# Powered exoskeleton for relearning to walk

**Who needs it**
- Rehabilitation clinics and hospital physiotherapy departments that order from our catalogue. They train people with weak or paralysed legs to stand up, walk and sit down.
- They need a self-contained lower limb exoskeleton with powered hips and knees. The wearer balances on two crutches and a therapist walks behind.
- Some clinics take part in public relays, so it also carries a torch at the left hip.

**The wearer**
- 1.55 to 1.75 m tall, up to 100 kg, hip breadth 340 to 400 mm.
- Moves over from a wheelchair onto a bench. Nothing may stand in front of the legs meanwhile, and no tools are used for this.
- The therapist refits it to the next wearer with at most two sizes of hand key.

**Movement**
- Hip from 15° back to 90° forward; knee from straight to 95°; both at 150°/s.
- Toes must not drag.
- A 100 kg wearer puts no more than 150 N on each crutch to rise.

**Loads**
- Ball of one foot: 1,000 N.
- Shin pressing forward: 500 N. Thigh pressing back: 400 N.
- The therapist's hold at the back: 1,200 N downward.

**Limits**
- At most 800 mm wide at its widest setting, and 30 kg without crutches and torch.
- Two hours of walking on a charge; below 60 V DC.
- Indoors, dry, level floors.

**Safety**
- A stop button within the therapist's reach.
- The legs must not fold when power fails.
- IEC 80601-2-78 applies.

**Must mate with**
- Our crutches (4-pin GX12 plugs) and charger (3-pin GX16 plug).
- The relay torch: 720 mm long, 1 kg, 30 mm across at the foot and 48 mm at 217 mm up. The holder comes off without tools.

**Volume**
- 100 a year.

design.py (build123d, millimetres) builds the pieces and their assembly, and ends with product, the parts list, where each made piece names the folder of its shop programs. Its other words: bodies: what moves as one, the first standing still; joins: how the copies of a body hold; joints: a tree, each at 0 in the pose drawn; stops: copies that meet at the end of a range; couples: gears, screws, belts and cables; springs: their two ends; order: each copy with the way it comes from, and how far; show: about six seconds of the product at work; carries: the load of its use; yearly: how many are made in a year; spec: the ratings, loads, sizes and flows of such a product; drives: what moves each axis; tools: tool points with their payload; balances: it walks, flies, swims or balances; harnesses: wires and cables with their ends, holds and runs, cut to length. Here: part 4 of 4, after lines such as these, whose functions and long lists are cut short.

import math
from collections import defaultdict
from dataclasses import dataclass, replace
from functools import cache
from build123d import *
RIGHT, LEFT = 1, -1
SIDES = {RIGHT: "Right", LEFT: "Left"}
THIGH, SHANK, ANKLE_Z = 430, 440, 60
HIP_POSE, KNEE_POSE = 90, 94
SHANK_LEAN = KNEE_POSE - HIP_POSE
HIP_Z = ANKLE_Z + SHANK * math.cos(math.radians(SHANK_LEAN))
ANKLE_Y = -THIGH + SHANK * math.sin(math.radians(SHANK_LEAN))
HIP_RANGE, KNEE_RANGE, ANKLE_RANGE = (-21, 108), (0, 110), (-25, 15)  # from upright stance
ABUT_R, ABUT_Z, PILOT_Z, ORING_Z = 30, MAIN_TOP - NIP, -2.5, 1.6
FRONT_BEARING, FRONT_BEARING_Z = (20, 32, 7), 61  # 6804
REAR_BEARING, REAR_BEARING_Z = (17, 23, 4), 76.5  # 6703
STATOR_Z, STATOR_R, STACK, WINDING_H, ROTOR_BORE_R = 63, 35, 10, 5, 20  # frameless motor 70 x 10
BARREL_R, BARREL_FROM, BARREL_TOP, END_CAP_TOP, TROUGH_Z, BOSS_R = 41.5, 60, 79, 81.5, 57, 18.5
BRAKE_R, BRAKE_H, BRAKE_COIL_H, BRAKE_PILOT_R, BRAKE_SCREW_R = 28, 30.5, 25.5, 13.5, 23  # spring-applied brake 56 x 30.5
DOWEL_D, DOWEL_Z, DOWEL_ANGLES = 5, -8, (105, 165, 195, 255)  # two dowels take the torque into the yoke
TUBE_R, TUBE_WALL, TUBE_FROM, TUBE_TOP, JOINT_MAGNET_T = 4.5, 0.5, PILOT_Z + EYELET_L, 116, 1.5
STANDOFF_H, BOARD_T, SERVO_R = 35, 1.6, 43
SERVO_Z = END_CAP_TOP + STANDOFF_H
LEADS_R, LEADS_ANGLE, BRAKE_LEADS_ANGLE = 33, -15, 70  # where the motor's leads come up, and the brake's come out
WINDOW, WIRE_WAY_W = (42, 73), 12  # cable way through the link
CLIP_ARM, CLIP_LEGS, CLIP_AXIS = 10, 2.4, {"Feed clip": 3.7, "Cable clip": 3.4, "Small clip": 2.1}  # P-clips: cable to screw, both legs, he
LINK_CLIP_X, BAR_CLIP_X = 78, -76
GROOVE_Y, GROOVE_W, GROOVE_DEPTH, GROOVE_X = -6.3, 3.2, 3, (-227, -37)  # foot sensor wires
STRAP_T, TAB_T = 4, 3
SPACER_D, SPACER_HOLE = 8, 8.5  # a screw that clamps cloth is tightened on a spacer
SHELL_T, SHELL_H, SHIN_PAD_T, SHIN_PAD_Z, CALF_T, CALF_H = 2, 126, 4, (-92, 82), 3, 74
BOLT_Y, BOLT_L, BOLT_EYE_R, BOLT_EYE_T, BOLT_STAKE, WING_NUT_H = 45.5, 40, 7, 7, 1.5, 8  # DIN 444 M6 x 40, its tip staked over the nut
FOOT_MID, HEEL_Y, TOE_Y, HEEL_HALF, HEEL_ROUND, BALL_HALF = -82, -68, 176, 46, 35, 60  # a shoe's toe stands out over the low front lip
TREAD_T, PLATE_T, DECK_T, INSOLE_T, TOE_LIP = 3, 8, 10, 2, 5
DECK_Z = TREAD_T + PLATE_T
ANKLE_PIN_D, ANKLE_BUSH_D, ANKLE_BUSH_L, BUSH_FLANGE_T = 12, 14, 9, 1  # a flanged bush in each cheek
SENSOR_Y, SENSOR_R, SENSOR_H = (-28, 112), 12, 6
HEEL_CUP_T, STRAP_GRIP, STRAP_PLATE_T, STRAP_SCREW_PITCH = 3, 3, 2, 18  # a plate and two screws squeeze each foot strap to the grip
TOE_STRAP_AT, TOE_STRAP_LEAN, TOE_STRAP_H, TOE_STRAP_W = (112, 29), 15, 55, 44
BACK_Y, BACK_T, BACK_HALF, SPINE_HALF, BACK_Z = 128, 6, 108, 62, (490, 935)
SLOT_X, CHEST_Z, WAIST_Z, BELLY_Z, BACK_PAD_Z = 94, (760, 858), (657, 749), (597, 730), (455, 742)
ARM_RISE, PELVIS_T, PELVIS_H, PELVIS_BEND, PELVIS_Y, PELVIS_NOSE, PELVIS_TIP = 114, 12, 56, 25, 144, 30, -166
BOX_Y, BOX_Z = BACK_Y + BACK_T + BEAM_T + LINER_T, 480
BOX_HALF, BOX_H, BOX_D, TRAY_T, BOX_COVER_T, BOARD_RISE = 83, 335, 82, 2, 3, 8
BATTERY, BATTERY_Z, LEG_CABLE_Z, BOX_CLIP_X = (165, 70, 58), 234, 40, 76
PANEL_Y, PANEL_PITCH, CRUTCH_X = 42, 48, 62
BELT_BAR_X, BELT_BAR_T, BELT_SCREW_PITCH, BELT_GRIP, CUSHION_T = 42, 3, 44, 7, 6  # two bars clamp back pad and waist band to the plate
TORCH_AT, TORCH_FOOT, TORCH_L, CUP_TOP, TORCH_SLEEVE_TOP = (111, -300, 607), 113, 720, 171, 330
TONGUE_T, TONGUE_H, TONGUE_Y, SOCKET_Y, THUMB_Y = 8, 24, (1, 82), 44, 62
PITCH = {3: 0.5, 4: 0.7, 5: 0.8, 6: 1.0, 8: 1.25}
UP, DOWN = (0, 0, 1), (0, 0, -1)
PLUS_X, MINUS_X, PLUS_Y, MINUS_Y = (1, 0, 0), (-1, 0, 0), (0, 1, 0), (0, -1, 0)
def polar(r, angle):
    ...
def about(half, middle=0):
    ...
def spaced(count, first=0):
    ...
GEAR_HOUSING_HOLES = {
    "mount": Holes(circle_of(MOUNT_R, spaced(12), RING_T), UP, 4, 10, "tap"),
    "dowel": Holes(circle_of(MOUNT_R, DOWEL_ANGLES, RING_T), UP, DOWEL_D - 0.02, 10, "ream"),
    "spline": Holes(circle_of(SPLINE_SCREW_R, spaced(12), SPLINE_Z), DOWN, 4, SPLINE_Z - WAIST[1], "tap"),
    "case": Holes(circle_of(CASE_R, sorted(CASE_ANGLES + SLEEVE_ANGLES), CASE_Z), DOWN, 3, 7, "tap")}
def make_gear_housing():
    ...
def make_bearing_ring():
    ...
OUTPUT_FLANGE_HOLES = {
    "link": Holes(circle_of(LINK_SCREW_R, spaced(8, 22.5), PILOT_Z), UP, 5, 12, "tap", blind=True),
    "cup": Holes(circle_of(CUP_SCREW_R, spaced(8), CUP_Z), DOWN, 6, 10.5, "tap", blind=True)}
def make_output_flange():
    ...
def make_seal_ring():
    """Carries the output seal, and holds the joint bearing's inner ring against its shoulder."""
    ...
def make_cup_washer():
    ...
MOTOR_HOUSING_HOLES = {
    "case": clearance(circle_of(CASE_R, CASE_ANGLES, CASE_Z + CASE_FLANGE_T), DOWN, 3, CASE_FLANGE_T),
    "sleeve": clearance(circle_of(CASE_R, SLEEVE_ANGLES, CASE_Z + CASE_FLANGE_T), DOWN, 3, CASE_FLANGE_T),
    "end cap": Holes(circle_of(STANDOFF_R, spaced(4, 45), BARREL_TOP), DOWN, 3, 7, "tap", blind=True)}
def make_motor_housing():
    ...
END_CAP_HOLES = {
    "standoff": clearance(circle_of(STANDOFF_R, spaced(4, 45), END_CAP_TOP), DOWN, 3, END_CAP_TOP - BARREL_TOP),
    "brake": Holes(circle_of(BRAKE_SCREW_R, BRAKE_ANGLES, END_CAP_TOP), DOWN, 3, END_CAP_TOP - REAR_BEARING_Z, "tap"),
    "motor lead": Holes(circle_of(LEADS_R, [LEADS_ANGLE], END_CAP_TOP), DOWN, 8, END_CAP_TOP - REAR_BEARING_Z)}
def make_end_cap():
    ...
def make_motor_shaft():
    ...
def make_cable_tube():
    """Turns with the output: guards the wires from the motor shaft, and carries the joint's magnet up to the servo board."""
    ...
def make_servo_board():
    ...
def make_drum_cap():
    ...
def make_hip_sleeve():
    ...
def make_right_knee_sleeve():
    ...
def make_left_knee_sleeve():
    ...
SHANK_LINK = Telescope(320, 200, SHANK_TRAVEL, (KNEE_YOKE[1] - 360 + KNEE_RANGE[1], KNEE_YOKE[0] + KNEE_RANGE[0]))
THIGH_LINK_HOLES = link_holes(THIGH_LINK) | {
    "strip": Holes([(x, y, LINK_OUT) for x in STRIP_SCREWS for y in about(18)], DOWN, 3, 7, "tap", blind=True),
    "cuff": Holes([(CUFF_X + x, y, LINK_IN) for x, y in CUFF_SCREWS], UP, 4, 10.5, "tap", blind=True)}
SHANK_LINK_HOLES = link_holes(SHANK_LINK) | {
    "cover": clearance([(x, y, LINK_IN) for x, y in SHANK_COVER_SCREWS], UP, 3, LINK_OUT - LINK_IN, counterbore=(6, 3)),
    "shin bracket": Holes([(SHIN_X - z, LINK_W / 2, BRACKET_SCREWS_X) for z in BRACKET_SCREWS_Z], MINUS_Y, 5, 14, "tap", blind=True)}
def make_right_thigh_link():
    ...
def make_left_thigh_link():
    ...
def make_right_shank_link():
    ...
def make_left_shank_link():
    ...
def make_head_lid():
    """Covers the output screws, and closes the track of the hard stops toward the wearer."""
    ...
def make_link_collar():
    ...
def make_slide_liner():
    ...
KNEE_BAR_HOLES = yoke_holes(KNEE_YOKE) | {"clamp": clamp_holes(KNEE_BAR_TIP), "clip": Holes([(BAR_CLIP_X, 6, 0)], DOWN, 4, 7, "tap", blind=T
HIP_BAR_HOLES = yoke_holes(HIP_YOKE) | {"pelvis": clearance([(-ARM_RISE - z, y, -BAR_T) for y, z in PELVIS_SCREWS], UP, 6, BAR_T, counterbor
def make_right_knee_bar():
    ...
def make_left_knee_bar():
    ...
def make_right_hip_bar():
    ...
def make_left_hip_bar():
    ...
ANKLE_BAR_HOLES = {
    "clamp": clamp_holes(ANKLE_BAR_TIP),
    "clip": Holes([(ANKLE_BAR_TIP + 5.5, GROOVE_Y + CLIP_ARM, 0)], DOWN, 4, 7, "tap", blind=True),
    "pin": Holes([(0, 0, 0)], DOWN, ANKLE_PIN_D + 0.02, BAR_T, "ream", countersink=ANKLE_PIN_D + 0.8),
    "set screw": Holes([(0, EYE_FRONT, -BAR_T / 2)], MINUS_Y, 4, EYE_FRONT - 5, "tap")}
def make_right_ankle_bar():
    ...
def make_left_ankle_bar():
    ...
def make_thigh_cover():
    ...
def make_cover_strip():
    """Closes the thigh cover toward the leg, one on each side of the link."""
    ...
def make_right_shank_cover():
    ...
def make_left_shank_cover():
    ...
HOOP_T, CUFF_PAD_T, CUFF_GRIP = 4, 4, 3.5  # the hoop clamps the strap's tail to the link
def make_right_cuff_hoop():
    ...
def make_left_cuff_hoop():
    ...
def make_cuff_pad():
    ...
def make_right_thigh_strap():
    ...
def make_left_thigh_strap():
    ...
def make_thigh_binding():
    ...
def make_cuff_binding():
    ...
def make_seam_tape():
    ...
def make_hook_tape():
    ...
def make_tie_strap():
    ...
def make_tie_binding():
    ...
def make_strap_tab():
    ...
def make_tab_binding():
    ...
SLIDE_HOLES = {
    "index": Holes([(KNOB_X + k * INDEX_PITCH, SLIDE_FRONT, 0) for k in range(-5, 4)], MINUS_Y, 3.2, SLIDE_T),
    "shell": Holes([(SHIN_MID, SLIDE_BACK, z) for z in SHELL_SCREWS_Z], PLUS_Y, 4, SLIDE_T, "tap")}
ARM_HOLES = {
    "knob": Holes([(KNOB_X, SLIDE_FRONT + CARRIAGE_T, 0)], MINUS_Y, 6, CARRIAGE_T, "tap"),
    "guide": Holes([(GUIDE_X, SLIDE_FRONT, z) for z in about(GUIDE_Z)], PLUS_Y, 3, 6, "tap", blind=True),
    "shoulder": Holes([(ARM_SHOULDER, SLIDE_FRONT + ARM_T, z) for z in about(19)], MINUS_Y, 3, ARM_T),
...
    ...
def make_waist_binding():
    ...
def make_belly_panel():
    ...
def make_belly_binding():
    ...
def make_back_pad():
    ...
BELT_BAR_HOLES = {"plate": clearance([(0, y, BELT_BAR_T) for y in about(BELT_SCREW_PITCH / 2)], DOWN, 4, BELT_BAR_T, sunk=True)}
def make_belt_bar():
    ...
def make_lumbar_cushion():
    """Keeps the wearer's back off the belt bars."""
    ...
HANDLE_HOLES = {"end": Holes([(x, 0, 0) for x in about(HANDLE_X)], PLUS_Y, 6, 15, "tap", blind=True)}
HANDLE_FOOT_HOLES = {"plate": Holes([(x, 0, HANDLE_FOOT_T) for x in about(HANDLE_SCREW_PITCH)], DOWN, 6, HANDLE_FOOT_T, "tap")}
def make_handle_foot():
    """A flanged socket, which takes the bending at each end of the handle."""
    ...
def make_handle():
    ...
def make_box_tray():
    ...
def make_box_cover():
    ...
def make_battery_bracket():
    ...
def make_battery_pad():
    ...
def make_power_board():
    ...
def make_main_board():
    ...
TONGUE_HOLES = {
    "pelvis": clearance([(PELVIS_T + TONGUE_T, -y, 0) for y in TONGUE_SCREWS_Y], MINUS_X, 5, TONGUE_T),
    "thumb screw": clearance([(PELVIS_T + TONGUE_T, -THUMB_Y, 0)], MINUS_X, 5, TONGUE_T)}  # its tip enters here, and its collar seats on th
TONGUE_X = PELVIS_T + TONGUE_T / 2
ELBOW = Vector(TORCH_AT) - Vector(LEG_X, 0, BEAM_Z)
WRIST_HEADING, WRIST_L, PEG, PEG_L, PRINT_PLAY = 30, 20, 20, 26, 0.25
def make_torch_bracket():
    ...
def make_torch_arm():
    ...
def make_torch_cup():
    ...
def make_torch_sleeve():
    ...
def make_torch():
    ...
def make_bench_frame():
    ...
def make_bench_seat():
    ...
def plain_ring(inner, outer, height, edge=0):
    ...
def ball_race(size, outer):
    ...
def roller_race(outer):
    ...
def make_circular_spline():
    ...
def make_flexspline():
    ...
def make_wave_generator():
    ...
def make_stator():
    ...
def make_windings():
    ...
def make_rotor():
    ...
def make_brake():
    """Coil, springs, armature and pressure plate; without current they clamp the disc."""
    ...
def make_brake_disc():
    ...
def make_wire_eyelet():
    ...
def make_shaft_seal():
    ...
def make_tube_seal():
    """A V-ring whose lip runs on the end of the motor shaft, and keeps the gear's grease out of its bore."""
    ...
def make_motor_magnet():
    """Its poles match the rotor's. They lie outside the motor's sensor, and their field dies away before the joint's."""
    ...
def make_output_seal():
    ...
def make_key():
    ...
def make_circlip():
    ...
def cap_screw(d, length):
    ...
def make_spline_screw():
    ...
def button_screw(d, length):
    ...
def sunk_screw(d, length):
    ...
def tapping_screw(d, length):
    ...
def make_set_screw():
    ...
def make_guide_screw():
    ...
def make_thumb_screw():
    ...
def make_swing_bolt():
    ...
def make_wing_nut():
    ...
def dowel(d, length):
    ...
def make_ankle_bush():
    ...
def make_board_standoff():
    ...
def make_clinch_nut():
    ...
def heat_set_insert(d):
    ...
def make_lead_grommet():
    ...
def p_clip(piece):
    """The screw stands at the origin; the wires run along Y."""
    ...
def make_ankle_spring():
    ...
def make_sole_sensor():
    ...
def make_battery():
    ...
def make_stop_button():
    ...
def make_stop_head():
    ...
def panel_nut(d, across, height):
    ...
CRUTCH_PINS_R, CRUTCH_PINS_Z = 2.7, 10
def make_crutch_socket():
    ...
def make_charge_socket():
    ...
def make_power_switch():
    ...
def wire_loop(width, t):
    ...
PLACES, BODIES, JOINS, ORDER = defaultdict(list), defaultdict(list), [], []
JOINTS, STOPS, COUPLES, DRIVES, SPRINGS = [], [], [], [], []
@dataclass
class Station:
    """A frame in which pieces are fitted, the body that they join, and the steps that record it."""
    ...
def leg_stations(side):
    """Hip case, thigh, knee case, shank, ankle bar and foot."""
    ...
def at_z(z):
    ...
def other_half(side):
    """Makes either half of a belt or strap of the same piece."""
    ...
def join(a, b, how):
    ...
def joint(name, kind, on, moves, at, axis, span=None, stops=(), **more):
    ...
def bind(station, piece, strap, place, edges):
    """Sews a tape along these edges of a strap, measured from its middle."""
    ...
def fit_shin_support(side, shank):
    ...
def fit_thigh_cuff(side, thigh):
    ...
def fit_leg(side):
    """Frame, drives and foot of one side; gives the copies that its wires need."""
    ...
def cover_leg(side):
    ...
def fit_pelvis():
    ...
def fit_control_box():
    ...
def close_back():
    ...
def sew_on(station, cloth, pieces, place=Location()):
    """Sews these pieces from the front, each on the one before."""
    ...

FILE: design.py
def fit_corset():
    def facing_front(x, y, z):
        return Plane((x, y, z), x_dir=PLUS_X, z_dir=MINUS_Y).location

    corset, waists, chests = PELVIS.aside(), [], []
    pad = corset.put("Back pad")
    for side in SIDES:
        place = at_z(WAIST_MID) * other_half(side)
        waists.append(join(corset.put("Waist band", place, travel=100), pad, "sew"))
        bind(corset, "Waist binding", waists[-1], place, [side * WAIST_HALF])
        sew_on(corset, waists[-1], ("Waist patch", "Waist patch binding"), place)
    join(corset.put("Lumbar cushion", facing_front(0, BACK_Y - 2 * STRAP_T, WAIST_MID), travel=100), waists[0], "sew")
    PELVIS.mount("corset", corset, UP, 500)
    PELVIS.screws("Belt spacer", BACK_PLATE_HOLES["belt"].heads())
    bars = [facing_front(x, BACK_Y - BELT_GRIP, WAIST_MID) for x in about(BELT_BAR_X)]
    PELVIS.screws("Belt bar", bars)
    PELVIS.screws("Sunk screw M4x16", [bar * head for bar in bars for head in BELT_BAR_HOLES["plate"].heads()])
    for side in SIDES:
        place = at_z(sum(CHEST_Z) / 2) * other_half(side)
        chests.append(join(PELVIS.put("Chest band", place, in_place="threaded"), "Back plate-1", "tie"))  # laced through the plate's slots, and round its back
        bind(PELVIS, "Chest binding", chests[-1], place, about(CHEST_HALF))
        sew_on(PELVIS, chests[-1], ("Chest patch", "Chest patch binding"), place)
    join(*chests, "sew")
    sew_on(PELVIS, chests[0], ("Chest hook tape", "Chest flap", "Flap binding"))  # flap and panel hook on the other half of their belt
    sew_on(PELVIS, waists[0], ("Belly hook tape", "Belly panel", "Belly binding"))


def fit_torch_holder(tongue):
    """It stands over the left thigh, which meets it at 99 degrees of flexion; with the holder pulled off, the hip has its whole range."""
    holder = replace(LEFT_ARM, body="torch holder", steps=[])
    arm = holder.put("Torch arm")
    boss = Plane((TONGUE_X + 11, -THUMB_Y, 0), z_dir=PLUS_X).location
    join(holder.put("Insert M5", boss, PLUS_X), arm, "press")  # knurled, and melted in
    cup = join(holder.put("Torch cup", Pos(ELBOW), (*polar(-1, WRIST_HEADING), 0)), arm, "glue")
    join(holder.put("Torch sleeve", Pos(ELBOW)), cup, "glue")
    fitted = replace(holder, steps=ORDER)
    fitted.mount("torch holder", holder, MINUS_Y, 45)
    thumb = fitted.put("Thumb screw", boss, PLUS_X, body="torch lock")
    join(fitted.put("Torch", Pos(ELBOW) * at_z(TORCH_FOOT), travel=230), cup, "rests")
    joint("torch holder", "slide", LEFT_ARM.body, holder.body, holder.point(TONGUE_X, -THUMB_Y, 0), MINUS_Y, (0, 45), [[arm, tongue]], comes_out=True,
          holds_by=[thumb, tongue], after={"torch lock": 5 * 360})
    joint("torch lock", "screw", holder.body, "torch lock", holder.point(*boss.position), PLUS_X, (0, 13 * 360), pitch=PITCH[5], comes_out=True)


STANCE = Vector(0, ANKLE_Y, ANKLE_Z + SHANK + THIGH - HIP_Z)  # the way of the hips from the seat to upright stance
OFF_THE_BENCH = {"rise": 1000}

PELVIS = Station(Location(), "pelvis", ORDER)
BOX = replace(PELVIS, frame=Pos(0, BOX_Y, BOX_Z))
LEFT_ARM = leg_stations(LEFT)[0].across(-ARM_RISE)
BODIES["bench"] = []
joint("rise", "slide", "bench", PELVIS.body, (0, 0, HIP_Z), tuple(STANCE.normalized()), (0, OFF_THE_BENCH["rise"]), loose=True)

fit_pelvis()
BOX_CLIPS = fit_control_box()
LEGS = {side: fit_leg(side) for side in SIDES}
TONGUE = LEFT_ARM.put("Torch bracket", way=PLUS_X)
LEFT_ARM.screws("Cap screw M5x16", TONGUE_HOLES["pelvis"].heads())
for leg in SIDES:
    cover_leg(leg)
for leg in SIDES:
    fit_thigh_cuff(leg, leg_stations(leg)[1])
    fit_shin_support(leg, leg_stations(leg)[3])
close_back()
fit_corset()
fit_torch_holder(TONGUE)
PELVIS.put("Bench frame", way=PLUS_Y, travel=400, body="bench")
PELVIS.put("Bench seat", body="bench", together=True)


def copies(piece, shape):
    return [place * shape for place in PLACES[piece]]


# ================================================================ wiring
# Rails
#   48 V: battery, 20 A at most, fuse 25 A. Two DC relays in series on the power board, then a 15 A fuse for each leg, which draws 10 A with both drives at their rating.
#     A chopper burns up to 250 W of braking power. The controller keeps the four drives together under the battery's 20 A.
#   12 V, 0.5 A: power board, behind the power switch. Feeds the main board, and both relay coils through the stop button.
#   3.3 V: main board, 2 A. Each servo board makes its own 12 V and 3.3 V from the leg's 48 V.
# Loads and inputs
#   Four motors, 7.2 A rated, 13 A peak at the hips and 20 A at the knees: the bridge of the servo board in the same drum, by the motor leads.
#   Four brakes, 0.33 A to lift and 0.1 A to hold: a switch on the same servo board, by the brake leads. Without the 48 V their springs lock hips and knees.
#   Motor and joint angle: two sensor chips under each servo board, facing their ring magnets.
#   Heel and toe sensors: inputs of the knee's servo board, by the sole harness, a plug pair behind the ankle, and the shank harness.
#   Servo boards: 48 V and CAN from the power board by the hip harness, and on to the knee by the thigh harness.
#   Stop button: opens both relay coils, by the panel harness, which cuts all drives and applies all brakes. ARMED tells the controller.
#   Crutch handles (step, mode and halt buttons; their coiled leads plug in under the box): inputs of the main board, by the crutch harnesses. Halt drops the main relay.
#   The charger's plug holds the main relay open.
HARNESSES, DRIVE_AMPS = [], 5


def plug(board, ref, **more):
    return {"board": board, "ref": ref, **more}


def bus_plug(board, ref, **more):
    """Micro-Fit 3.0, rated 5.5 A a contact with four contacts loaded."""
    return plug(board, ref, amps=5.5, **more)


def end_on(station, copy, by, at, out, row, pitch):
    return {"on": copy, "by": by, "at": station.point(*at), "out": station.way(*out), "row": station.way(*row), "pitch": pitch}


def in_clip(clip):
    piece, number = clip.split("-")
    seat = Station(PLACES[piece][int(number) - 1], "", [])
    return {"by": clip, "at": seat.point(-CLIP_ARM, 0, CLIP_AXIS[piece]), "along": seat.way(*PLUS_Y)}


def stuck(station, by, copy, at, along):
    return {"by": by, "on": copy, "at": station.point(*at), "along": station.way(*along)}


def led(station, side, *points):
    return [station.point(x, side * y, z) for x, y, z in points]


def waves(start, end, count, half, z):
    """Slack that lets a link telescope."""
    return [(start + (k + 0.5) * (end - start) / count, half * (-1) ** k, z) for k in range(count)]


def coil(start, end, turns, r, z):
    steps = 6 * turns
    return [(start + k * (end - start) / steps, polar(r, 60 * k)[1], z - polar(r, 60 * k)[0]) for k in range(steps + 1)]


def bus_wires(gauge, pins, supply="+48V"):
    """pins: each wire's net, its pin at the first end and at the second."""
    kinds = {"+48V": (f"{gauge} silicone red", DRIVE_AMPS), "GND": (f"{gauge} silicone black", DRIVE_AMPS), "CANH": ("AWG26 silicone yellow", 0.05), "CANL": ("AWG26 silicone green", 0.05)}
    return [[supply if net == "+48V" else net, f"a.{a}", f"b.{b}", *kinds[net]] for net, a, b in pins]


def pins_round(station, middle, r, angles):
    return {str(pin): station.point(*(Vector(middle) + Vector(polar(r, angle)))) for pin, angle in enumerate(angles, 1)}


def harness(name, after, ends, holds, runs, wires):
    HARNESSES.append({"name": name, "after": after, "ends": ends, "holds": holds, "runs": runs, "wires": wires})


UP_THE_DRUM = [(-49, 0, 36), (-48.5, 0, 60), (-48, 0, SERVO_Z - 9), (-43, 0, SERVO_Z + 4.5)]
THROUGH_THE_JOINT = [*((0, 0, z) for z in (TUBE_TOP - 2, 75, 50, 25, PILOT_Z)), (4, 0, -11), (20, 0, -13), (WINDOW[0], 0, -12), (WINDOW[1] - 10, 0, 0.5)]
FOOT_PLUG = (-28, -42, 23)  # the foot comes off here


def wire_leg(side):
    hand, leg = SIDES[side], LEGS[side]
    hip, thigh, knee, shank, ankle, foot = leg_stations(side)
    arm = hip.across(-ARM_RISE)
    for name, case in (("hip", hip), ("knee", knee)):
        board, root = leg[name]["board"], (*polar(LEADS_R - 0.5, LEADS_ANGLE), STATOR_Z + STACK + WINDING_H)
        leads = end_on(case, leg[name]["windings"], "lead", root, UP, PLUS_X, 2) | {"pins": pins_round(case, root, 1.15, spaced(3, LEADS_ANGLE))}
        harness(f"{hand} {name} motor", board, {"a": leads, "b": plug(board, "J3", fitted_in_place=True)}, {},
                [["a", 76, *led(case, RIGHT, (31.5, -8.5, 88), (31.5, -8.5, SERVO_Z + 1), (32, -14, SERVO_Z + 9), (29, -22, SERVO_Z + 7)), "b"]],
                [[phase, f"a.{pin}", f"b.{pin}", f"AWG20 silicone {colour}", 7.2] for pin, (phase, colour) in enumerate(zip("UVW", ("red", "yellow", "black")), 1)])
        outward, round_it = ((*polar(1, BRAKE_LEADS_ANGLE + turn), 0) for turn in (0, 90))
        leads = end_on(case, leg[name]["brake"], "lead", (*polar(BRAKE_R, BRAKE_LEADS_ANGLE), END_CAP_TOP + BRAKE_COIL_H - 4.75), outward, round_it, 1.2)
        harness(f"{hand} {name} brake", board, {"a": leads, "b": plug(board, "J5")}, {},
                [["a", 39, *led(case, RIGHT, (14, 41, 106), (13, 45, SERVO_Z - 1)), "b"]],
                [["+48V", "a.1", "b.1", "AWG26 silicone blue", 0.33], ["BRAKE", "a.2", "b.2", "AWG26 silicone blue", 0.33]])

    feed = bus_wires("AWG20", [(net, pin, pin) for pin, net in enumerate("+48V GND CANH +48V GND CANL".split(), 1)], f"{hand.upper()}_48V>+48V")
    harness(f"{hand} hip", TONGUE, {"a": bus_plug("Power board-1", "J2" if side == RIGHT else "J3", keyed="each reaches its own side only"), "b": bus_plug(leg["hip"]["board"], "J1")},
            {"box": in_clip(BOX_CLIPS[side]), "rear": in_clip(leg["rear clip"]), "side": in_clip(leg["side clip"])},
            [["a", 25, "box"],
             {"via": ["box", 190, *led(arm, side, (-72, -163, -92), (-48, -170, -76), (-64, -172, -54), (-74, -170, -34), (-54, -162, -18)), "rear"], "cover": "braid"},
             ["rear", 166, *led(arm, side, (6, -149, -16), (16, -120, -13), (16, -66, -11)), "side",
              179, *led(arm, side, (17, -9, -18), (20, -2, -40)), *led(hip, side, (-56, 0, 22), *UP_THE_DRUM), "b"]], feed)

    harness(f"{hand} thigh", TONGUE, {"a": bus_plug(leg["hip"]["board"], "J2", fitted_in_place=True, keyed="both sockets carry the same bus"), "b": bus_plug(leg["knee"]["board"], "J1")},
            {"link": in_clip(leg["link clip"]), "bar": in_clip(leg["bar clip"])},
            [["a", 230, hip.point(0, 4, SERVO_Z + 5.5), *led(thigh, side, *THROUGH_THE_JOINT), "link"],
             {"via": ["link", 342, *led(thigh, side, *waves(LINK_CLIP_X + 14, THIGH + BAR_CLIP_X - 14, 8, 12.5, 14)), "bar"], "cover": "twisted"},
             ["bar", 149, *led(knee, side, (-60, -2, 9), (-53, 0, 21), *UP_THE_DRUM), "b"]], bus_wires("AWG18", (("+48V", 1, 1), ("GND", 2, 2), ("CANH", 3, 3), ("CANL", 4, 6))))

    sensor_z, groove = DECK_Z + 2.5, (side * GROOVE_Y, 1.2 - GROOVE_DEPTH)
    heel = end_on(foot, leg["sensors"][0], "lead", (FOOT_MID + SENSOR_R, side * SENSOR_Y[0], sensor_z), PLUS_X, PLUS_Y, 1)
    toe = end_on(foot, leg["sensors"][1], "lead", (FOOT_MID, side * (SENSOR_Y[1] - SENSOR_R), sensor_z), (0, -side, 0), PLUS_X, 1)
    holds = {"link": in_clip(leg["shank clip"]), "bar": in_clip(leg["ankle bar clip"]), "foot": in_clip(leg["foot clip"])}
    holds |= {name: stuck(ankle, "glue", leg["ankle bar"], (x, *groove), PLUS_X) for name, x in (("top", -207), ("middle", -131), ("low", -55))}
    cores = list(enumerate((("+3V3", "heel.1", "red"), ("HEEL", "heel.2", "black"), ("+3V3", "toe.1", "red"), ("TOE", "toe.2", "grey")), 1))
    upper, lower = ({"by": "PicoBlade 4", "at": foot.point(FOOT_PLUG[0], side * FOOT_PLUG[1], FOOT_PLUG[2]), "out": foot.way(*out), "row": foot.way(*PLUS_X), "mates": mate, "body": foot.body}
                    for out, mate in ((UP, f"{hand} sole.a"), (DOWN, f"{hand} shank.b")))
    harness(f"{hand} shank", TONGUE, {"a": plug(leg["knee"]["board"], "J4", fitted_in_place=True), "b": upper}, holds,
            [["a", 234, knee.point(4, 1, SERVO_Z + 4.5), *led(shank, side, *THROUGH_THE_JOINT), "link",
              184, *led(shank, side, *coil(LINK_CLIP_X + 16, SHANK_LINK.tip - 10, 3, 7, 10)), "bar", 30, "top", 76, "middle", 76, "low"],
             {"via": ["low", 138, *led(ankle, side, (GROOVE_X[1] - 2, GROOVE_Y, -1.6), (-29, -13, -2)), *led(foot, side, (-8, -34, 84), (-22, -54, 72), (-28, -42, 54)), "foot"], "cover": "sleeve"},
             ["foot", 27, "b"]],
            [[net, f"a.{pin}", f"b.{pin}", f"AWG30 silicone {colour}", 0.01] for pin, (net, _, colour) in cores])
    harness(f"{hand} sole", leg["sensors"][1], {"a": lower, "heel": heel, "toe": toe},
            {"plate": stuck(foot, "tape", leg["plate"], (FOOT_MID + HEEL_HALF - 3, side * FOOT_WIRE_Y, DECK_Z + 1.3), PLUS_X)},
            [["a", 26, *led(foot, side, (-29, -33, sensor_z)), "plate"],
             ["plate", 32, "heel"], ["plate", 158, *led(foot, side, (-61, -21, sensor_z), (-69, 0, sensor_z), (FOOT_MID, 30, sensor_z)), "toe"]],
            [[net, f"a.{pin}", to, f"AWG30 silicone {colour}", 0.01] for pin, (net, to, colour) in cores])


def wire_box():
    def taped(x):
        return {name: stuck(BOX, "tape", "Battery-1", (x, TRAY_T + BATTERY[1] + 2.2, z), UP) for name, z in zip(("low", "high"), about(18, BATTERY_Z))}

    power = "Power board-1"
    harness("Battery", TONGUE, {"a": end_on(BOX, "Battery-1", "lead", (-52, 40, BATTERY_Z - BATTERY[2] / 2), DOWN, PLUS_X, 4), "b": plug(power, "J1")}, {},
            [["a", 135, *led(BOX, RIGHT, (-46, 54, 160), (-30, 62, 120)), "b"]],
            [["GND", "a.1", "b.1", "AWG14 silicone black", 4 * DRIVE_AMPS], ["BAT", "a.2", "b.2", "AWG14 silicone red", 4 * DRIVE_AMPS]])
    nets = zip("+12V GND CANH CANL ENABLE BYPASS CHOP BUS_VOLTS BAT_VOLTS ARMED".split(), "red black yellow green white grey blue violet orange brown".split())
    harness("Main board", TONGUE, {"a": plug(power, "J4"), "b": plug("Main board-1", "J1")}, {}, [["a", 65, BOX.point(0, 45, 116), "b"]],
            [[net, f"a.{pin}", f"b.{pin}", f"AWG26 silicone {colour}", 0.2] for pin, (net, colour) in enumerate(nets, 1)])
    harness("Panel", TONGUE,
            {"a": plug(power, "J5"), "switch": end_on(BOX, "Power switch-1", "spade 4.8", (-PANEL_PITCH, PANEL_Y, BOX_H - 13), DOWN, PLUS_X, 7),
             "stop": end_on(BOX, "Stop button-1", "solder", (0, PANEL_Y, BOX_H - 34), DOWN, PLUS_X, 7)}, taped(48),
            [["a", 148, *led(BOX, RIGHT, (30, 45, 115), (44, 73, 185)), "low", 36, "high", 95, *led(BOX, RIGHT, (38, 68, 276), (8, 48, 280)), "stop"],
             ["high", 145, *led(BOX, RIGHT, (36, 72, 282), (-10, 64, 288), (-42, 46, 292)), "switch"]],
            [[net, f"a.{pin}", to, f"AWG22 silicone {colour}", 0.3]
             for pin, (net, to, colour) in enumerate((("TO_SWITCH", "switch.1", "red"), ("SWITCHED", "switch.2", "orange"), ("+12V", "stop.1", "yellow"), ("COILS", "stop.2", "white")), 1)])
    socket = end_on(BOX, "Charge socket-1", "solder", (PANEL_PITCH, PANEL_Y, BOX_H - 17.5), DOWN, PLUS_X, 3.8)
    socket["pins"] = pins_round(BOX, (PANEL_PITCH, PANEL_Y, BOX_H - 17.5), 3.8, spaced(3))
    harness("Charger", TONGUE, {"a": plug(power, "J6"), "b": socket}, taped(62),
            [["a", 162, *led(BOX, RIGHT, (44, 45, 104), (60, 73, 185)), "low", 36, "high", 80, BOX.point(56, 62, 284), "b"]],
            [[net, f"a.{pin}", f"b.{pin}", f"AWG22 silicone {colour}", 2] for pin, (net, colour) in enumerate((("CHARGE", "red"), ("GND", "black"), ("LOCKOUT", "blue")), 1)])
    for side, hand in SIDES.items():
        cups = (-side * CRUTCH_X, PANEL_Y, TRAY_T + CRUTCH_PINS_Z)
        socket = end_on(BOX, f"Crutch socket-{1 if side == RIGHT else 2}", "solder", cups, UP, PLUS_X, 3.8) | {"pins": pins_round(BOX, cups, CRUTCH_PINS_R, spaced(4, 45))}
        nets = zip(("GND", f"{hand.upper()}_STEP_IN", f"{hand.upper()}_MODE_IN", "ENABLE"), ("black", "green", "blue", "white"))
        harness(f"{hand} crutch", TONGUE, {"a": plug("Main board-1", "J2" if side == RIGHT else "J3", keyed="each reaches its own side only"), "b": socket},
                {"tray": stuck(BOX, "tape", "Box tray-1", (-side * CRUTCH_X, TRAY_T + 1.5, 85), UP)},
                [["a", 85, *led(BOX, RIGHT, (-side * 50, 30, 135), (-side * CRUTCH_X, 10, 108)), "tray", 90, *led(BOX, RIGHT, (-side * CRUTCH_X, 26, 58), (-side * CRUTCH_X, 40, 36)), "b"]],
                [[net, f"a.{pin}", f"b.{pin}", f"AWG26 silicone {colour}", 0.01] for pin, (net, colour) in enumerate(nets, 1)])


wire_box()
for leg_side in SIDES:
    wire_leg(leg_side)


def posture(right, left):
    """Joint values from each leg's hip, knee and ankle angles."""
    move = {}
    for name, (hip, knee, ankle) in (("right", right), ("left", left)):
        move |= {f"{name} hip": round(hip - HIP_POSE, 2), f"{name} knee": round(knee - KNEE_POSE, 2), f"{name} ankle": round(ankle - SHANK_LEAN, 2)}
    return move


def rising(part):
    """Part of the way up, with the feet where they stand."""
    ahead, down = -ANKLE_Y * (1 - part), HIP_Z - ANKLE_Z + STANCE.Z * part
    reach = math.hypot(ahead, down)
    knee = 180 - math.degrees(math.acos(max((THIGH**2 + SHANK**2 - reach**2) / (2 * THIGH * SHANK), -1)))
    hip = math.degrees(math.atan2(ahead, down) + math.asin(SHANK * math.sin(math.radians(knee)) / reach))
    leg = (hip, knee, min(knee - hip, ANKLE_RANGE[1]))
    return {"move": {"rise": round(STANCE.length * part, 2)} | posture(leg, leg), "seconds": 0.4, "steady": True}


RISE = (0.2, 0.4, 0.6, 0.8, 0.93, 1)
GAIT = [(22, 4, 0), (12, 12, 0), (0, 2, 2), (-10, 4, 12), (-12, 12, 8), (6, 48, 2), (24, 62, 4), (29, 28, 2)]  # from heel strike
SHOW = [rising(part) for part in RISE]
SHOW += [{"move": posture(GAIT[k % 8], GAIT[(k + 4) % 8]), "seconds": 0.3, "steady": True} for k in range(6, 19)]
SHOW += [rising(part) for part in (*RISE[::-1], 0)]
SHOW[len(RISE)]["seconds"] = SHOW[-len(RISE) - 1]["seconds"] = 0.5


# ================================================================ pieces
RED, WHITE, GREY = "#8e1219 paint", "#cfd2cc paint", "#9a9d99 paint"
SILVER, BRONZE, BLACK = "aluminium", "#75603f anodised aluminium", "#2a2c2e anodised aluminium"
OLIVE, SLATE, CHARCOAL = "#666b5a fabric", "#565b58 fabric", "#24272b fabric"
HARD, SOFT, SHEET = "aluminium 7075-T6", "aluminium 6061-T6", "aluminium 5052-H32"
# Material, finish and holes of each made piece; a name with {} has a right and a left piece.
MADE = {
    "Gear housing": (HARD, SILVER, GEAR_HOUSING_HOLES), "Bearing ring": (HARD, SILVER), "Output flange": (HARD, SILVER, OUTPUT_FLANGE_HOLES), "Seal ring": (HARD, SILVER),
    "Cup washer": ("stainless steel 304", "stainless steel"), "Motor housing": (HARD, SILVER, MOTOR_HOUSING_HOLES), "End cap": (HARD, SILVER, END_CAP_HOLES),
    "Motor shaft": ("stainless steel 303", "stainless steel"), "Cable tube": ("stainless steel 304", "stainless steel"), "Servo board": ("FR4", "green"),
    "Drum cap": (SOFT, SILVER), "Hip sleeve": ("PA12", RED), "{} knee sleeve": ("PA12", RED),
    "{} hip bar": (HARD, SILVER, HIP_BAR_HOLES), "{} knee bar": (HARD, SILVER, KNEE_BAR_HOLES), "{} ankle bar": (HARD, SILVER, ANKLE_BAR_HOLES),
    "{} thigh link": (SOFT, BRONZE, THIGH_LINK_HOLES), "{} shank link": (SOFT, BRONZE, SHANK_LINK_HOLES), "Link collar": (SOFT, BRONZE),
    "Slide liner": ("acetal (POM)", "white plastic"), "Head lid": ("acetal (POM)", "#b9b6ab plastic"),
    "Thigh cover": ("PA12", RED), "Cover strip": ("ABS", "#8e1219 plastic"), "{} shank cover": ("PA12", RED),
    "{} cuff hoop": (HARD, "#4b4f55 paint"), "Cuff pad": ("fabric", SLATE), "{} thigh strap": ("fabric", OLIVE), "Seam tape": ("fabric", OLIVE), "Tie strap": ("fabric", OLIVE),
    "{} shin bracket": (HARD, SILVER, BRACKET_HOLES), "{} shin arm": (HARD, SILVER, ARM_HOLES), "Shin slide": (HARD, SILVER, SLIDE_HOLES),
    "Lock knob": ("stainless steel 303", "stainless steel"), "Shin shell": (SHEET, SILVER), "Shin pad": ("fabric", "#757a6e fabric"), "Shin cushion": ("fabric", SLATE),
    "Calf strap": ("fabric", SLATE),
    "{} ankle block": (HARD, SILVER, ANKLE_BLOCK_HOLES), "Foot bracket": (SOFT, SILVER), "Ankle spring": ("spring steel", "steel"),
    "{} footplate": (HARD, BLACK, FOOTPLATE_HOLES), "{} sole deck": ("PA12", "#1d2629 plastic"), "Tread": ("rubber", "black rubber"), "Insole": ("rubber", "black rubber"),
    "Heel cup": (SHEET, BRONZE), "Strap plate": (SHEET, BLACK), "Ankle strap": ("fabric", SLATE), "Toe strap": ("fabric", CHARCOAL), "Strap tab": ("fabric", OLIVE),
    "Pelvis beam": (SOFT, SILVER, BEAM_HOLES), "Beam liner": ("acetal (POM)", "white plastic"), "Pelvis arm": (SHEET, SILVER, PELVIS_ARM_HOLES), "{} pelvis cover": ("PA12", WHITE),
    "Back plate": (HARD, "#6b6c6a paint", BACK_PLATE_HOLES), "Handle": (SHEET, SILVER, HANDLE_HOLES), "Handle foot": (SOFT, SILVER, HANDLE_FOOT_HOLES),
    "Belt bar": (SHEET, BLACK), "Lumbar cushion": ("fabric", "#383b38 fabric"),
    "Back pad": ("fabric", "#45432f fabric"), "Waist band": ("fabric", "#383b38 fabric"), "Waist patch": ("fabric", SLATE),
    "Belly panel": ("fabric", "#474b48 fabric"), "Chest band": ("fabric", CHARCOAL), "Chest patch": ("fabric", SLATE), "Chest flap": ("fabric", CHARCOAL),
    **{f"{edge} binding": ("fabric", "#121315 fabric")
       for edge in ("Chest", "Chest patch", "Flap", "Waist", "Waist patch", "Belly", "Thigh", "Cuff", "Tie", "Shin", "Calf", "Ankle", "Tab")},
    **{tape: ("fabric", CHARCOAL) for tape in ("Hook tape", "Chest hook tape", "Belly hook tape")},
    "Box tray": (SHEET, SILVER), "Box cover": ("ABS", "#cfd2cc plastic"), "Battery bracket": (SHEET, SILVER), "Battery pad": ("foam", "black foam"),
    "Power board": ("FR4", "green"), "Main board": ("FR4", "green"),
    "Torch bracket": (HARD, SILVER), "Torch arm": ("PA12", GREY), "Torch cup": ("PA12", GREY), "Torch sleeve": ("PA12", RED)}


def made_pieces():
    pieces = {}
    for pattern, (material, finish, *tables) in MADE.items():
        for side in SIDES if "{}" in pattern else [RIGHT]:
            name = pattern.format(SIDES[side])
            threads = [thread for table in tables for holes in table.values() for thread in holes.hand(side).threads()]
            pieces[name] = {"folder": name.lower().replace(" ", "_"), "material": material, "finish": finish, **({"threads": threads} if threads else {})}
    pieces["Lock knob"]["threads"] = [thread(True, 6, -KNOB_RELIEF, -KNOB_STEM)]
    return pieces


def thread(male, d, start, end, pitch=None):
    return {"male": male, "d": d, "pitch": pitch or PITCH[d], "from": [0, 0, start], "to": [0, 0, end]}


def unit(name, material, finish, grams, **more):
    return {"bought": name, "material": material, "finish": finish, "grams": grams, **more}


def standard_screws():
    """Cap screws are class 12.9, the other socket screws 10.9. The screws that set width and lengths have a nylon locking patch; all others go in with medium threadlocker."""
    standards = {"Cap screw": "ISO4762", "Button screw": "ISO7380", "Sunk screw": "ISO10642", "Tapping screw": "TAPPING"}
    return {name: {"bought": name.replace(kind, standard)} for name in PLACES for kind, standard in standards.items() if name.startswith(kind)}


GEAR = "strain wave reducer, cup component set 25, 100 to 1, 67 N m, rigid hub bored 17"
MOTOR = "frameless torque motor 70 x 10, bore 40, 0.75 N m, 48 V"
ROLLERS = "crossed roller bearing 50 x 80 x 13, split outer ring, width 0/-0.02, 20.9 kN"
REAR_BALLS = "ball bearing 6703, 17 x 23 x 4, shielded"
BRAKE = "spring-applied brake 56 x 30.5, 2 N m, 48 V, 16 W to lift and 1.4 W to hold, hub bored 15 with a flat"
LATCH = "swing bolt DIN 444 M6 x 40, class 8.8, with a captive wing nut"
STOP = "emergency stop button 16 mm, 30 mm head, twist release, 1 NC, 3 A"
BENCH = "padded bench 540 x 300, height adjustable"

if __name__ == "__main__":
    assembly = Compound(children=[
        *copies("Pelvis beam", make_pelvis_beam()),  # Pelvis beam
        *copies("Pelvis arm", make_pelvis_arm()),  # Pelvis arm
        *copies("Washer M8", plain_ring(8.4, 16, 1.6)),  # Washer M8
        *copies("Cap screw M8x22", cap_screw(8, 22)),  # Cap screw M8x22
        *copies("Back plate", make_back_plate()),  # Back plate
        *copies("Sunk screw M4x12", sunk_screw(4, 12)),  # Sunk screw M4x12
        *copies("Box tray", make_box_tray()),  # Box tray
        *copies("Clinch standoff", plain_ring(3, 4.2, BOARD_RISE)),  # Clinch standoff
        *copies("Clinch nut", make_clinch_nut()),  # Clinch nut
        *copies("Stop button", make_stop_button()),  # Stop button
        *copies("Stop head", make_stop_head()),  # Stop head
        *copies("Charge socket", make_charge_socket()),  # Charge socket
        *copies("Panel nut", panel_nut(16, 19, 3)),  # Panel nut
        *copies("Crutch socket", make_crutch_socket()),  # Crutch socket
        *copies("Socket nut", panel_nut(12, 14, 2)),  # Socket nut
        *copies("Power switch", make_power_switch()),  # Power switch
        *copies("Beam liner", make_beam_liner()),  # Beam liner
        *copies("Button screw M4x10", button_screw(4, 10)),  # Button screw M4x10
        *copies("Power board", make_power_board()),  # Power board
        *copies("Button screw M3x6", button_screw(3, 6)),  # Button screw M3x6
        *copies("Main board", make_main_board()),  # Main board
        *copies("Battery", make_battery()),  # Battery
        *copies("Battery pad", make_battery_pad()),  # Battery pad
        *copies("Battery bracket", make_battery_bracket()),  # Battery bracket
        *copies("Button screw M4x8", button_screw(4, 8)),  # Button screw M4x8
        *copies("Feed clip", p_clip("Feed clip")),  # Feed clip
        *copies("Cable clip", p_clip("Cable clip")),  # Cable clip
        *copies("Right hip bar", make_right_hip_bar()),  # Right hip bar
        *copies("Cap screw M6x16", cap_screw(6, 16)),  # Cap screw M6x16
        *copies("Gear housing", make_gear_housing()),  # Gear housing
        *copies("Output flange", make_output_flange()),  # Output flange
        *copies("Wire eyelet", make_wire_eyelet()),  # Wire eyelet
        *copies("Cable tube", make_cable_tube()),  # Cable tube
        *copies("Joint bearing inner ring", roller_race(outer=False)),  # Joint bearing inner ring
        *copies("Joint bearing outer ring", roller_race(outer=True)),  # Joint bearing outer ring
        *copies("Bearing ring", make_bearing_ring()),  # Bearing ring
        *copies("Yoke dowel", dowel(DOWEL_D, 20)),  # Yoke dowel
        *copies("Seal ring", make_seal_ring()),  # Seal ring
        *copies("Output seal", make_output_seal()),  # Output seal
        *copies("Flexspline", make_flexspline()),  # Flexspline
        *copies("Cup washer", make_cup_washer()),  # Cup washer
        *copies("Tube seal", make_tube_seal()),  # Tube seal
        *copies("Circular spline", make_circular_spline()),  # Circular spline
        *copies("Spline screw", make_spline_screw()),  # Spline screw
        *copies("Motor housing", make_motor_housing()),  # Motor housing
        *copies("Shaft seal", make_shaft_seal()),  # Shaft seal
        *copies("Front bearing outer ring", ball_race(FRONT_BEARING, outer=True)),  # Front bearing outer ring
        *copies("Front bearing inner ring", ball_race(FRONT_BEARING, outer=False)),  # Front bearing inner ring
        *copies("Stator", make_stator()),  # Stator
        *copies("Windings", make_windings()),  # Windings
        *copies("Motor shaft", make_motor_shaft()),  # Motor shaft
        *copies("Rotor", make_rotor()),  # Rotor
        *copies("Rear bearing inner ring", ball_race(REAR_BEARING, outer=False)),  # Rear bearing inner ring
        *copies("Rear bearing outer ring", ball_race(REAR_BEARING, outer=True)),  # Rear bearing outer ring
        *copies("Wave spring", plain_ring(19.5, 22.8, 0.7)),  # Wave spring
        *copies("End cap", make_end_cap()),  # End cap
        *copies("Lead grommet", make_lead_grommet()),  # Lead grommet
        *copies("Board standoff", make_board_standoff()),  # Board standoff
        *copies("Brake", make_brake()),  # Brake
        *copies("Brake disc", make_brake_disc()),  # Brake disc
        *copies("Cap screw M3x30", cap_screw(3, 30)),  # Cap screw M3x30
        *copies("Motor magnet", make_motor_magnet()),  # Motor magnet
        *copies("Key", make_key()),  # Key
        *copies("Wave generator", make_wave_generator()),  # Wave generator
        *copies("Circlip", make_circlip()),  # Circlip
        *copies("Cap screw M3x10", cap_screw(3, 10)),  # Cap screw M3x10
        *copies("Joint magnet", plain_ring(9.05, 15, JOINT_MAGNET_T)),  # Joint magnet
        *copies("Servo board", make_servo_board()),  # Servo board
        *copies("Cap screw M4x25", cap_screw(4, 25)),  # Cap screw M4x25
        *copies("Right thigh link", make_right_thigh_link()),  # Right thigh link
        *copies("Cap screw M5x16", cap_screw(5, 16)),  # Cap screw M5x16
        *copies("Slide liner", make_slide_liner()),  # Slide liner
        *copies("Right knee bar", make_right_knee_bar()),  # Right knee bar
        *copies("Link collar", make_link_collar()),  # Link collar
        *copies("Sunk screw M3x10", sunk_screw(3, 10)),  # Sunk screw M3x10
        *copies("Sunk screw M5x16", sunk_screw(5, 16)),  # Sunk screw M5x16
        *copies("Right shank link", make_right_shank_link()),  # Right shank link
        *copies("Right ankle bar", make_right_ankle_bar()),  # Right ankle bar
        *copies("Ankle bush", make_ankle_bush()),  # Ankle bush
        *copies("Right footplate", make_right_footplate()),  # Right footplate
        *copies("Sole sensor", make_sole_sensor()),  # Sole sensor
        *copies("Right sole deck", make_right_sole_deck()),  # Right sole deck
        *copies("Button screw M4x12", button_screw(4, 12)),  # Button screw M4x12
        *copies("Insole", make_insole()),  # Insole
        *copies("Heel cup", make_heel_cup()),  # Heel cup
        *copies("Tapping screw 2.9x9.5", tapping_screw(2.9, 9.5)),  # Tapping screw 2.9x9.5
        *copies("Insert M4", heat_set_insert(4)),  # Insert M4
        *copies("Ankle strap", make_ankle_strap()),  # Ankle strap
        *copies("Strap standoff", plain_ring(4, 7.1, HEEL_CUP_T + STRAP_GRIP)),  # Strap standoff
        *copies("Strap spacer", plain_ring(4.3, SPACER_D, STRAP_GRIP)),  # Strap spacer
        *copies("Strap plate", make_strap_plate()),  # Strap plate
        *copies("Hook tape", make_hook_tape()),  # Hook tape
        *copies("Ankle binding", make_ankle_binding()),  # Ankle binding
        *copies("Strap tab", make_strap_tab()),  # Strap tab
        *copies("Tab binding", make_tab_binding()),  # Tab binding
        *copies("Toe strap", make_toe_strap()),  # Toe strap
        *copies("Toe loop", wire_loop(TOE_STRAP_W, STRAP_T)),  # Toe loop
        *copies("Foot bracket", make_foot_bracket()),  # Foot bracket
        *copies("Right ankle block", make_right_ankle_block()),  # Right ankle block
        *copies("Sunk screw M5x35", sunk_screw(5, 35)),  # Sunk screw M5x35
        *copies("Tread", make_tread()),  # Tread
        *copies("Small clip", p_clip("Small clip")),  # Small clip
        *copies("Ankle spring", make_ankle_spring()),  # Ankle spring
        *copies("Ankle pin", dowel(ANKLE_PIN_D, 32)),  # Ankle pin
        *copies("Set screw", make_set_screw()),  # Set screw
        *copies("Left hip bar", make_left_hip_bar()),  # Left hip bar
        *copies("Left thigh link", make_left_thigh_link()),  # Left thigh link
        *copies("Left knee bar", make_left_knee_bar()),  # Left knee bar
        *copies("Left shank link", make_left_shank_link()),  # Left shank link
        *copies("Left ankle bar", make_left_ankle_bar()),  # Left ankle bar
        *copies("Left footplate", make_left_footplate()),  # Left footplate
        *copies("Left sole deck", make_left_sole_deck()),  # Left sole deck
        *copies("Left ankle block", make_left_ankle_block()),  # Left ankle block
        *copies("Torch bracket", make_torch_bracket()),  # Torch bracket
        *copies("Head lid", make_head_lid()),  # Head lid
        *copies("Sunk screw M3x8", sunk_screw(3, 8)),  # Sunk screw M3x8
        *copies("Cover strip", make_cover_strip()),  # Cover strip
        *copies("Button screw M3x8", button_screw(3, 8)),  # Button screw M3x8
        *copies("Hip sleeve", make_hip_sleeve()),  # Hip sleeve
        *copies("Cap screw M3x14", cap_screw(3, 14)),  # Cap screw M3x14
        *copies("Drum cap", make_drum_cap()),  # Drum cap
        *copies("Right knee sleeve", make_right_knee_sleeve()),  # Right knee sleeve
        *copies("Thigh cover", make_thigh_cover()),  # Thigh cover
        *copies("Right shank cover", make_right_shank_cover()),  # Right shank cover
        *copies("Tapping screw 2.9x25", tapping_screw(2.9, 25)),  # Tapping screw 2.9x25
        *copies("Right pelvis cover", make_right_pelvis_cover()),  # Right pelvis cover
        *copies("Tie strap", make_tie_strap()),  # Tie strap

        *copies("Tie binding", make_tie_binding()),  # Tie binding
        *copies("Left knee sleeve", make_left_knee_sleeve()),  # Left knee sleeve
        *copies("Left shank cover", make_left_shank_cover()),  # Left shank cover
        *copies("Left pelvis cover", make_left_pelvis_cover()),  # Left pelvis cover
        *copies("Right cuff hoop", make_right_cuff_hoop()),  # Right cuff hoop
        *copies("Cuff pad", make_cuff_pad()),  # Cuff pad
        *copies("Cuff binding", make_cuff_binding()),  # Cuff binding
        *copies("Cuff spacer", plain_ring(4.3, SPACER_D, CUFF_GRIP)),  # Cuff spacer
        *copies("Sunk screw M4x16", sunk_screw(4, 16)),  # Sunk screw M4x16
        *copies("Right thigh strap", make_right_thigh_strap()),  # Right thigh strap
        *copies("Seam tape", make_seam_tape()),  # Seam tape
        *copies("Thigh binding", make_thigh_binding()),  # Thigh binding
        *copies("Right shin bracket", make_right_shin_bracket()),  # Right shin bracket
        *copies("Cap screw M5x35", cap_screw(5, 35)),  # Cap screw M5x35
        *copies("Right shin arm", make_right_shin_arm()),  # Right shin arm
        *copies("Shin slide", make_shin_slide()),  # Shin slide
        *copies("Guide screw", make_guide_screw()),  # Guide screw
        *copies("Lock knob", make_lock_knob()),  # Lock knob
        *copies("Calf strap", make_calf_strap()),  # Calf strap
        *copies("Calf binding", make_calf_binding()),  # Calf binding
        *copies("Shell spacer", plain_ring(4.3, SPACER_D, CALF_T)),  # Shell spacer
        *copies("Shin shell", make_shin_shell()),  # Shin shell
        *copies("Shin pad", make_shin_pad()),  # Shin pad
        *copies("Shin cushion", make_shin_cushion()),  # Shin cushion
        *copies("Shin binding", make_shin_binding()),  # Shin binding
        *copies("Strap loop", wire_loop(CALF_H, CALF_T)),  # Strap loop
        *copies("Hinge pin", dowel(6, 32)),  # Hinge pin
        *copies("Swing bolt", make_swing_bolt()),  # Swing bolt
        *copies("Wing nut", make_wing_nut()),  # Wing nut
        *copies("Latch pin", dowel(6, 18)),  # Latch pin
        *copies("Left thigh strap", make_left_thigh_strap()),  # Left thigh strap
        *copies("Left cuff hoop", make_left_cuff_hoop()),  # Left cuff hoop
        *copies("Left shin bracket", make_left_shin_bracket()),  # Left shin bracket
        *copies("Left shin arm", make_left_shin_arm()),  # Left shin arm
        *copies("Box cover", make_box_cover()),  # Box cover
        *copies("Handle foot", make_handle_foot()),  # Handle foot
        *copies("Handle", make_handle()),  # Handle
        *copies("Button screw M6x16", button_screw(6, 16)),  # Button screw M6x16
        *copies("Back pad", make_back_pad()),  # Back pad
        *copies("Waist band", make_waist_band()),  # Waist band
        *copies("Waist binding", make_waist_binding()),  # Waist binding
        *copies("Waist patch", make_waist_patch()),  # Waist patch
        *copies("Waist patch binding", make_waist_patch_binding()),  # Waist patch binding
        *copies("Lumbar cushion", make_lumbar_cushion()),  # Lumbar cushion
        *copies("Belt spacer", plain_ring(4.3, SPACER_D, BELT_GRIP)),  # Belt spacer
        *copies("Belt bar", make_belt_bar()),  # Belt bar
        *copies("Chest band", make_chest_band()),  # Chest band
        *copies("Chest binding", make_chest_binding()),  # Chest binding
        *copies("Chest patch", make_chest_patch()),  # Chest patch
        *copies("Chest patch binding", make_chest_patch_binding()),  # Chest patch binding
        *copies("Chest hook tape", make_chest_hook_tape()),  # Chest hook tape
        *copies("Chest flap", make_chest_flap()),  # Chest flap
        *copies("Flap binding", make_flap_binding()),  # Flap binding
        *copies("Belly hook tape", make_belly_hook_tape()),  # Belly hook tape
        *copies("Belly panel", make_belly_panel()),  # Belly panel
        *copies("Belly binding", make_belly_binding()),  # Belly binding
        *copies("Torch arm", make_torch_arm()),  # Torch arm
        *copies("Insert M5", heat_set_insert(5)),  # Insert M5
        *copies("Torch cup", make_torch_cup()),  # Torch cup
        *copies("Torch sleeve", make_torch_sleeve()),  # Torch sleeve
        *copies("Thumb screw", make_thumb_screw()),  # Thumb screw
        *copies("Torch", make_torch()),  # Torch
        *copies("Bench frame", make_bench_frame()),  # Bench frame
        *copies("Bench seat", make_bench_seat()),  # Bench seat
    ])

product = {
    "name": "Lower limb rehabilitation exoskeleton",
    "yearly": 100,
    "pieces": made_pieces() | standard_screws() | {
        "Circular spline": unit(GEAR, "cast iron", "grey steel", 210),
        "Flexspline": unit(GEAR, "alloy steel", "bright steel", 84),
        "Wave generator": unit(GEAR, "bearing steel", "bright steel", 126),
        "Stator": unit(MOTOR, "laminated silicon steel", "steel", 89),
        "Windings": unit(MOTOR, "copper, potted", "copper", 103),
        "Rotor": unit(MOTOR, "steel ring with neodymium magnets", "nickel", 72),
        "Joint bearing outer ring": unit(ROLLERS, "bearing steel", "ground steel", 157),
        "Joint bearing inner ring": unit(ROLLERS, "bearing steel", "ground steel", 113),
        "Front bearing outer ring": {"bought": "BEARING 6804"},
        "Front bearing inner ring": {"bought": "BEARING 6804"},
        "Rear bearing outer ring": unit(REAR_BALLS, "bearing steel", "ground steel", 2.7),
        "Rear bearing inner ring": unit(REAR_BALLS, "bearing steel", "ground steel", 1.7),
        "Brake": unit(BRAKE, "steel with a copper coil", "zinc steel", 310),
        "Brake disc": unit(BRAKE, "friction disc on a steel hub", "grey steel", 20),
        "Wire eyelet": unit("flanged ceramic wire guide eyelet, bore 7, for an 11 mm hole, polished", "alumina ceramic", "white ceramic", 0.9),
        "Spline screw": unit("low head cap screw DIN 7984 M4 x 20, class 10.9", "steel", "blackened steel", 2.5, threads=[thread(True, 4, 0, -20)]),
        "Wave spring": unit("bearing preload wave washer 19.5 x 22.8, 30 N", "spring steel", "steel", 0.4, flexible=True),
        "Shaft seal": unit("rotary shaft seal 20 x 30 x 5, type A, NBR", "rubber NBR", "black rubber", 3),
        "Tube seal": unit("V-ring V-8A for shafts of 8 to 9.5, NBR", "rubber NBR", "black rubber", 0.4),
        "Output seal": {"bought": "ORING 67x1.5"},
        "Key": unit("round-ended shaft key 3 x 3 x 10", "steel C45", "bright steel", 0.7),
        "Circlip": unit("shaft circlip DIN 471 17 x 1, groove 16.2 x 1.1", "spring steel", "blackened spring steel", 0.8),
        "Motor magnet": unit("encoder ring magnet 34 x 44, 20 poles, on an aluminium hub bored 12.5", "neodymium", "nickel", 11),
        "Joint magnet": unit("encoder ring magnet 9 x 15 x 1.5, diametral", "neodymium", "nickel", 1.3),
        "Board standoff": unit("male-female hexagon standoff M3 x 35 + 8, 5 across flats, steel", "steel", "zinc steel", 6.1,
                               threads=[thread(True, 3, 0, -8), thread(False, 3, STANDOFF_H, STANDOFF_H - 5.2)]),
        "Ankle bush": unit("PTFE-lined plain bearing, bore 12, outside 14, 9 long with a 20 mm collar", "steel with bronze and PTFE lining", "tin-plated steel", 4),
        "Ankle pin": unit("hardened dowel pin ISO 8734, 12 m6 x 32", "hardened steel", "ground steel", 28),
        "Hinge pin": unit("hardened dowel pin ISO 8734, 6 m6 x 32", "hardened steel", "ground steel", 7.1),
        "Yoke dowel": unit("hardened dowel pin ISO 8734, 5 m6 x 20", "hardened steel", "ground steel", 3.1),
        "Shell spacer": unit("plain spacer 4.3 x 8 x 3", "aluminium", "aluminium", 0.3),
        "Strap spacer": unit("plain spacer 4.3 x 8 x 3", "aluminium", "aluminium", 0.3),
        "Cuff spacer": unit("plain spacer 4.3 x 8 x 3.5", "aluminium", "aluminium", 0.35),
        "Belt spacer": unit("plain spacer 4.3 x 8 x 7", "aluminium", "aluminium", 0.7),
        "Strap standoff": {"bought": "STANDOFF M4x6"},
        "Set screw": {"bought": "ISO4026 M4x8"},
        "Guide screw": unit("low head shoulder screw 4 x 3, M3", "stainless steel 303", "stainless steel", 1.3, threads=[thread(True, 3, 0, -5)]),
        "Swing bolt": unit(LATCH, "steel", "zinc steel", 13, threads=[thread(True, 6, BOLT_L - 18, BOLT_L - BOLT_STAKE)]),
        "Wing nut": unit(LATCH, "steel", "zinc steel", 9, threads=[thread(False, 6, 0, WING_NUT_H)]),
        "Latch pin": unit("hardened dowel pin ISO 8734, 6 m6 x 18", "hardened steel", "ground steel", 4),
        "Thumb screw": unit("knurled thumb screw M5 x 10, with collar, head 20 x 11.5", "stainless steel 303", "stainless steel", 15, threads=[thread(True, 5, 0, -10)]),
        "Insert M4": {"bought": "INSERT M4x6"},
        "Insert M5": {"bought": "INSERT M5x6"},
        "Lead grommet": unit("rubber grommet for an 8 mm hole, bore 5.6, push-in", "rubber", "black rubber", 0.2),
        "Washer M8": {"bought": "ISO7089 M8"},
        "Clinch nut": {"bought": "CLINCH M4"},
        "Clinch standoff": {"bought": "STANDOFF M3x8"},
        "Strap loop": unit("wire loop for 75 mm webbing", "stainless steel 304", "stainless steel", 2.5),
        "Toe loop": unit("wire loop for 45 mm webbing", "stainless steel 304", "stainless steel", 1.6),
        "Feed clip": unit("nylon P-clip 5 mm, 10 wide, M4, black", "PA6", "black plastic", 0.6, flexible=True),
        "Cable clip": unit("nylon P-clip 4.4 mm, 10 wide, M4, black", "PA6", "black plastic", 0.6, flexible=True),
        "Small clip": unit("nylon P-clip 1.8 mm, 10 wide, M4, black", "PA6", "black plastic", 0.5, flexible=True),
        "Sole sensor": unit("piezoresistive force button 24 x 6, 1000 N, with leads", "stainless steel", "stainless steel", 12),
        "Battery": unit("lithium-ion battery pack 13S2P 48 V 7 Ah 328 Wh, 20 A, with protection board and thermistor", "lithium-ion cells in PVC", "#27477f plastic", 1400),
        "Stop button": unit(STOP, "PA6", "yellow plastic", 10, threads=[thread(True, 16, -0.5, -9.5, 1)]),
        "Stop head": unit(STOP, "PA6", "red plastic", 6),
        "Charge socket": unit("GX16 panel socket, 3 pins, 125 V, 7 A", "zinc alloy, nickel plated", "nickel", 12, threads=[thread(True, 16, 0, -10, 1)]),
        "Panel nut": unit("panel nut M16 x 1", "brass, nickel plated", "nickel", 2.5, threads=[thread(False, 16, 0, 3, 1)]),
        "Crutch socket": unit("GX12 panel socket, 4 pins, 125 V, 5 A", "zinc alloy, nickel plated", "nickel", 6.2, threads=[thread(True, 12, 0, -9.5, 1)]),
        "Socket nut": unit("panel nut M12 x 1", "brass, nickel plated", "nickel", 1, threads=[thread(False, 12, 0, 2, 1)]),
        "Power switch": {"bought": "SWITCH rocker"},
        "Torch": unit("relay torch, 720 long", "aluminium", "#8c2530 paint", 985, prop=True),
        "Bench frame": unit(BENCH, "steel tube", "black paint", 2600, prop=True),
        "Bench seat": unit(BENCH, "upholstered plywood", "#26282b plastic", 900, prop=True)},
    "bodies": BODIES,
    "joins": JOINS,
    "joints": JOINTS,
    "stops": STOPS,
    "couples": COUPLES,
    "springs": SPRINGS,
    "drives": DRIVES,
    # The 16 kg leg of a 100 kg wearer lies in cuff, shin support and footplate; 6.6 kg at the foot loads the hip alike
    "tools": [{"on": leg["plate"], "at": leg_stations(side)[-1].point(FOOT_MID, 0, DECK_Z), "payload_kg": 6.6} for side, leg in LEGS.items()],
    "balances": True,  # it walks; its wearer keeps the balance with crutches
    "carries": [{"on": ["Insole-1"], "newtons": 1000}],
    "harnesses": HARNESSES,
    "order": ORDER,
    "show": SHOW,
    "spec": {"grams": 27400, "volts": 48, "watts": 120, "run_hours": 2,  # the mean power in walking; standing up takes up to 960 W
             "loads": [{"on": "Shin slide-1", "newtons": 500, "way": MINUS_Y}, {"on": "Right cuff hoop-1", "newtons": 400, "way": DOWN}, {"on": "Handle-1", "newtons": 1200, "way": DOWN},
                       {"on": LEGS[RIGHT]["plate"], "newtons": 1000, "way": UP, "at": leg_stations(RIGHT)[-1].point(FOOT_MID, SENSOR_Y[1], TREAD_T)}]},
}
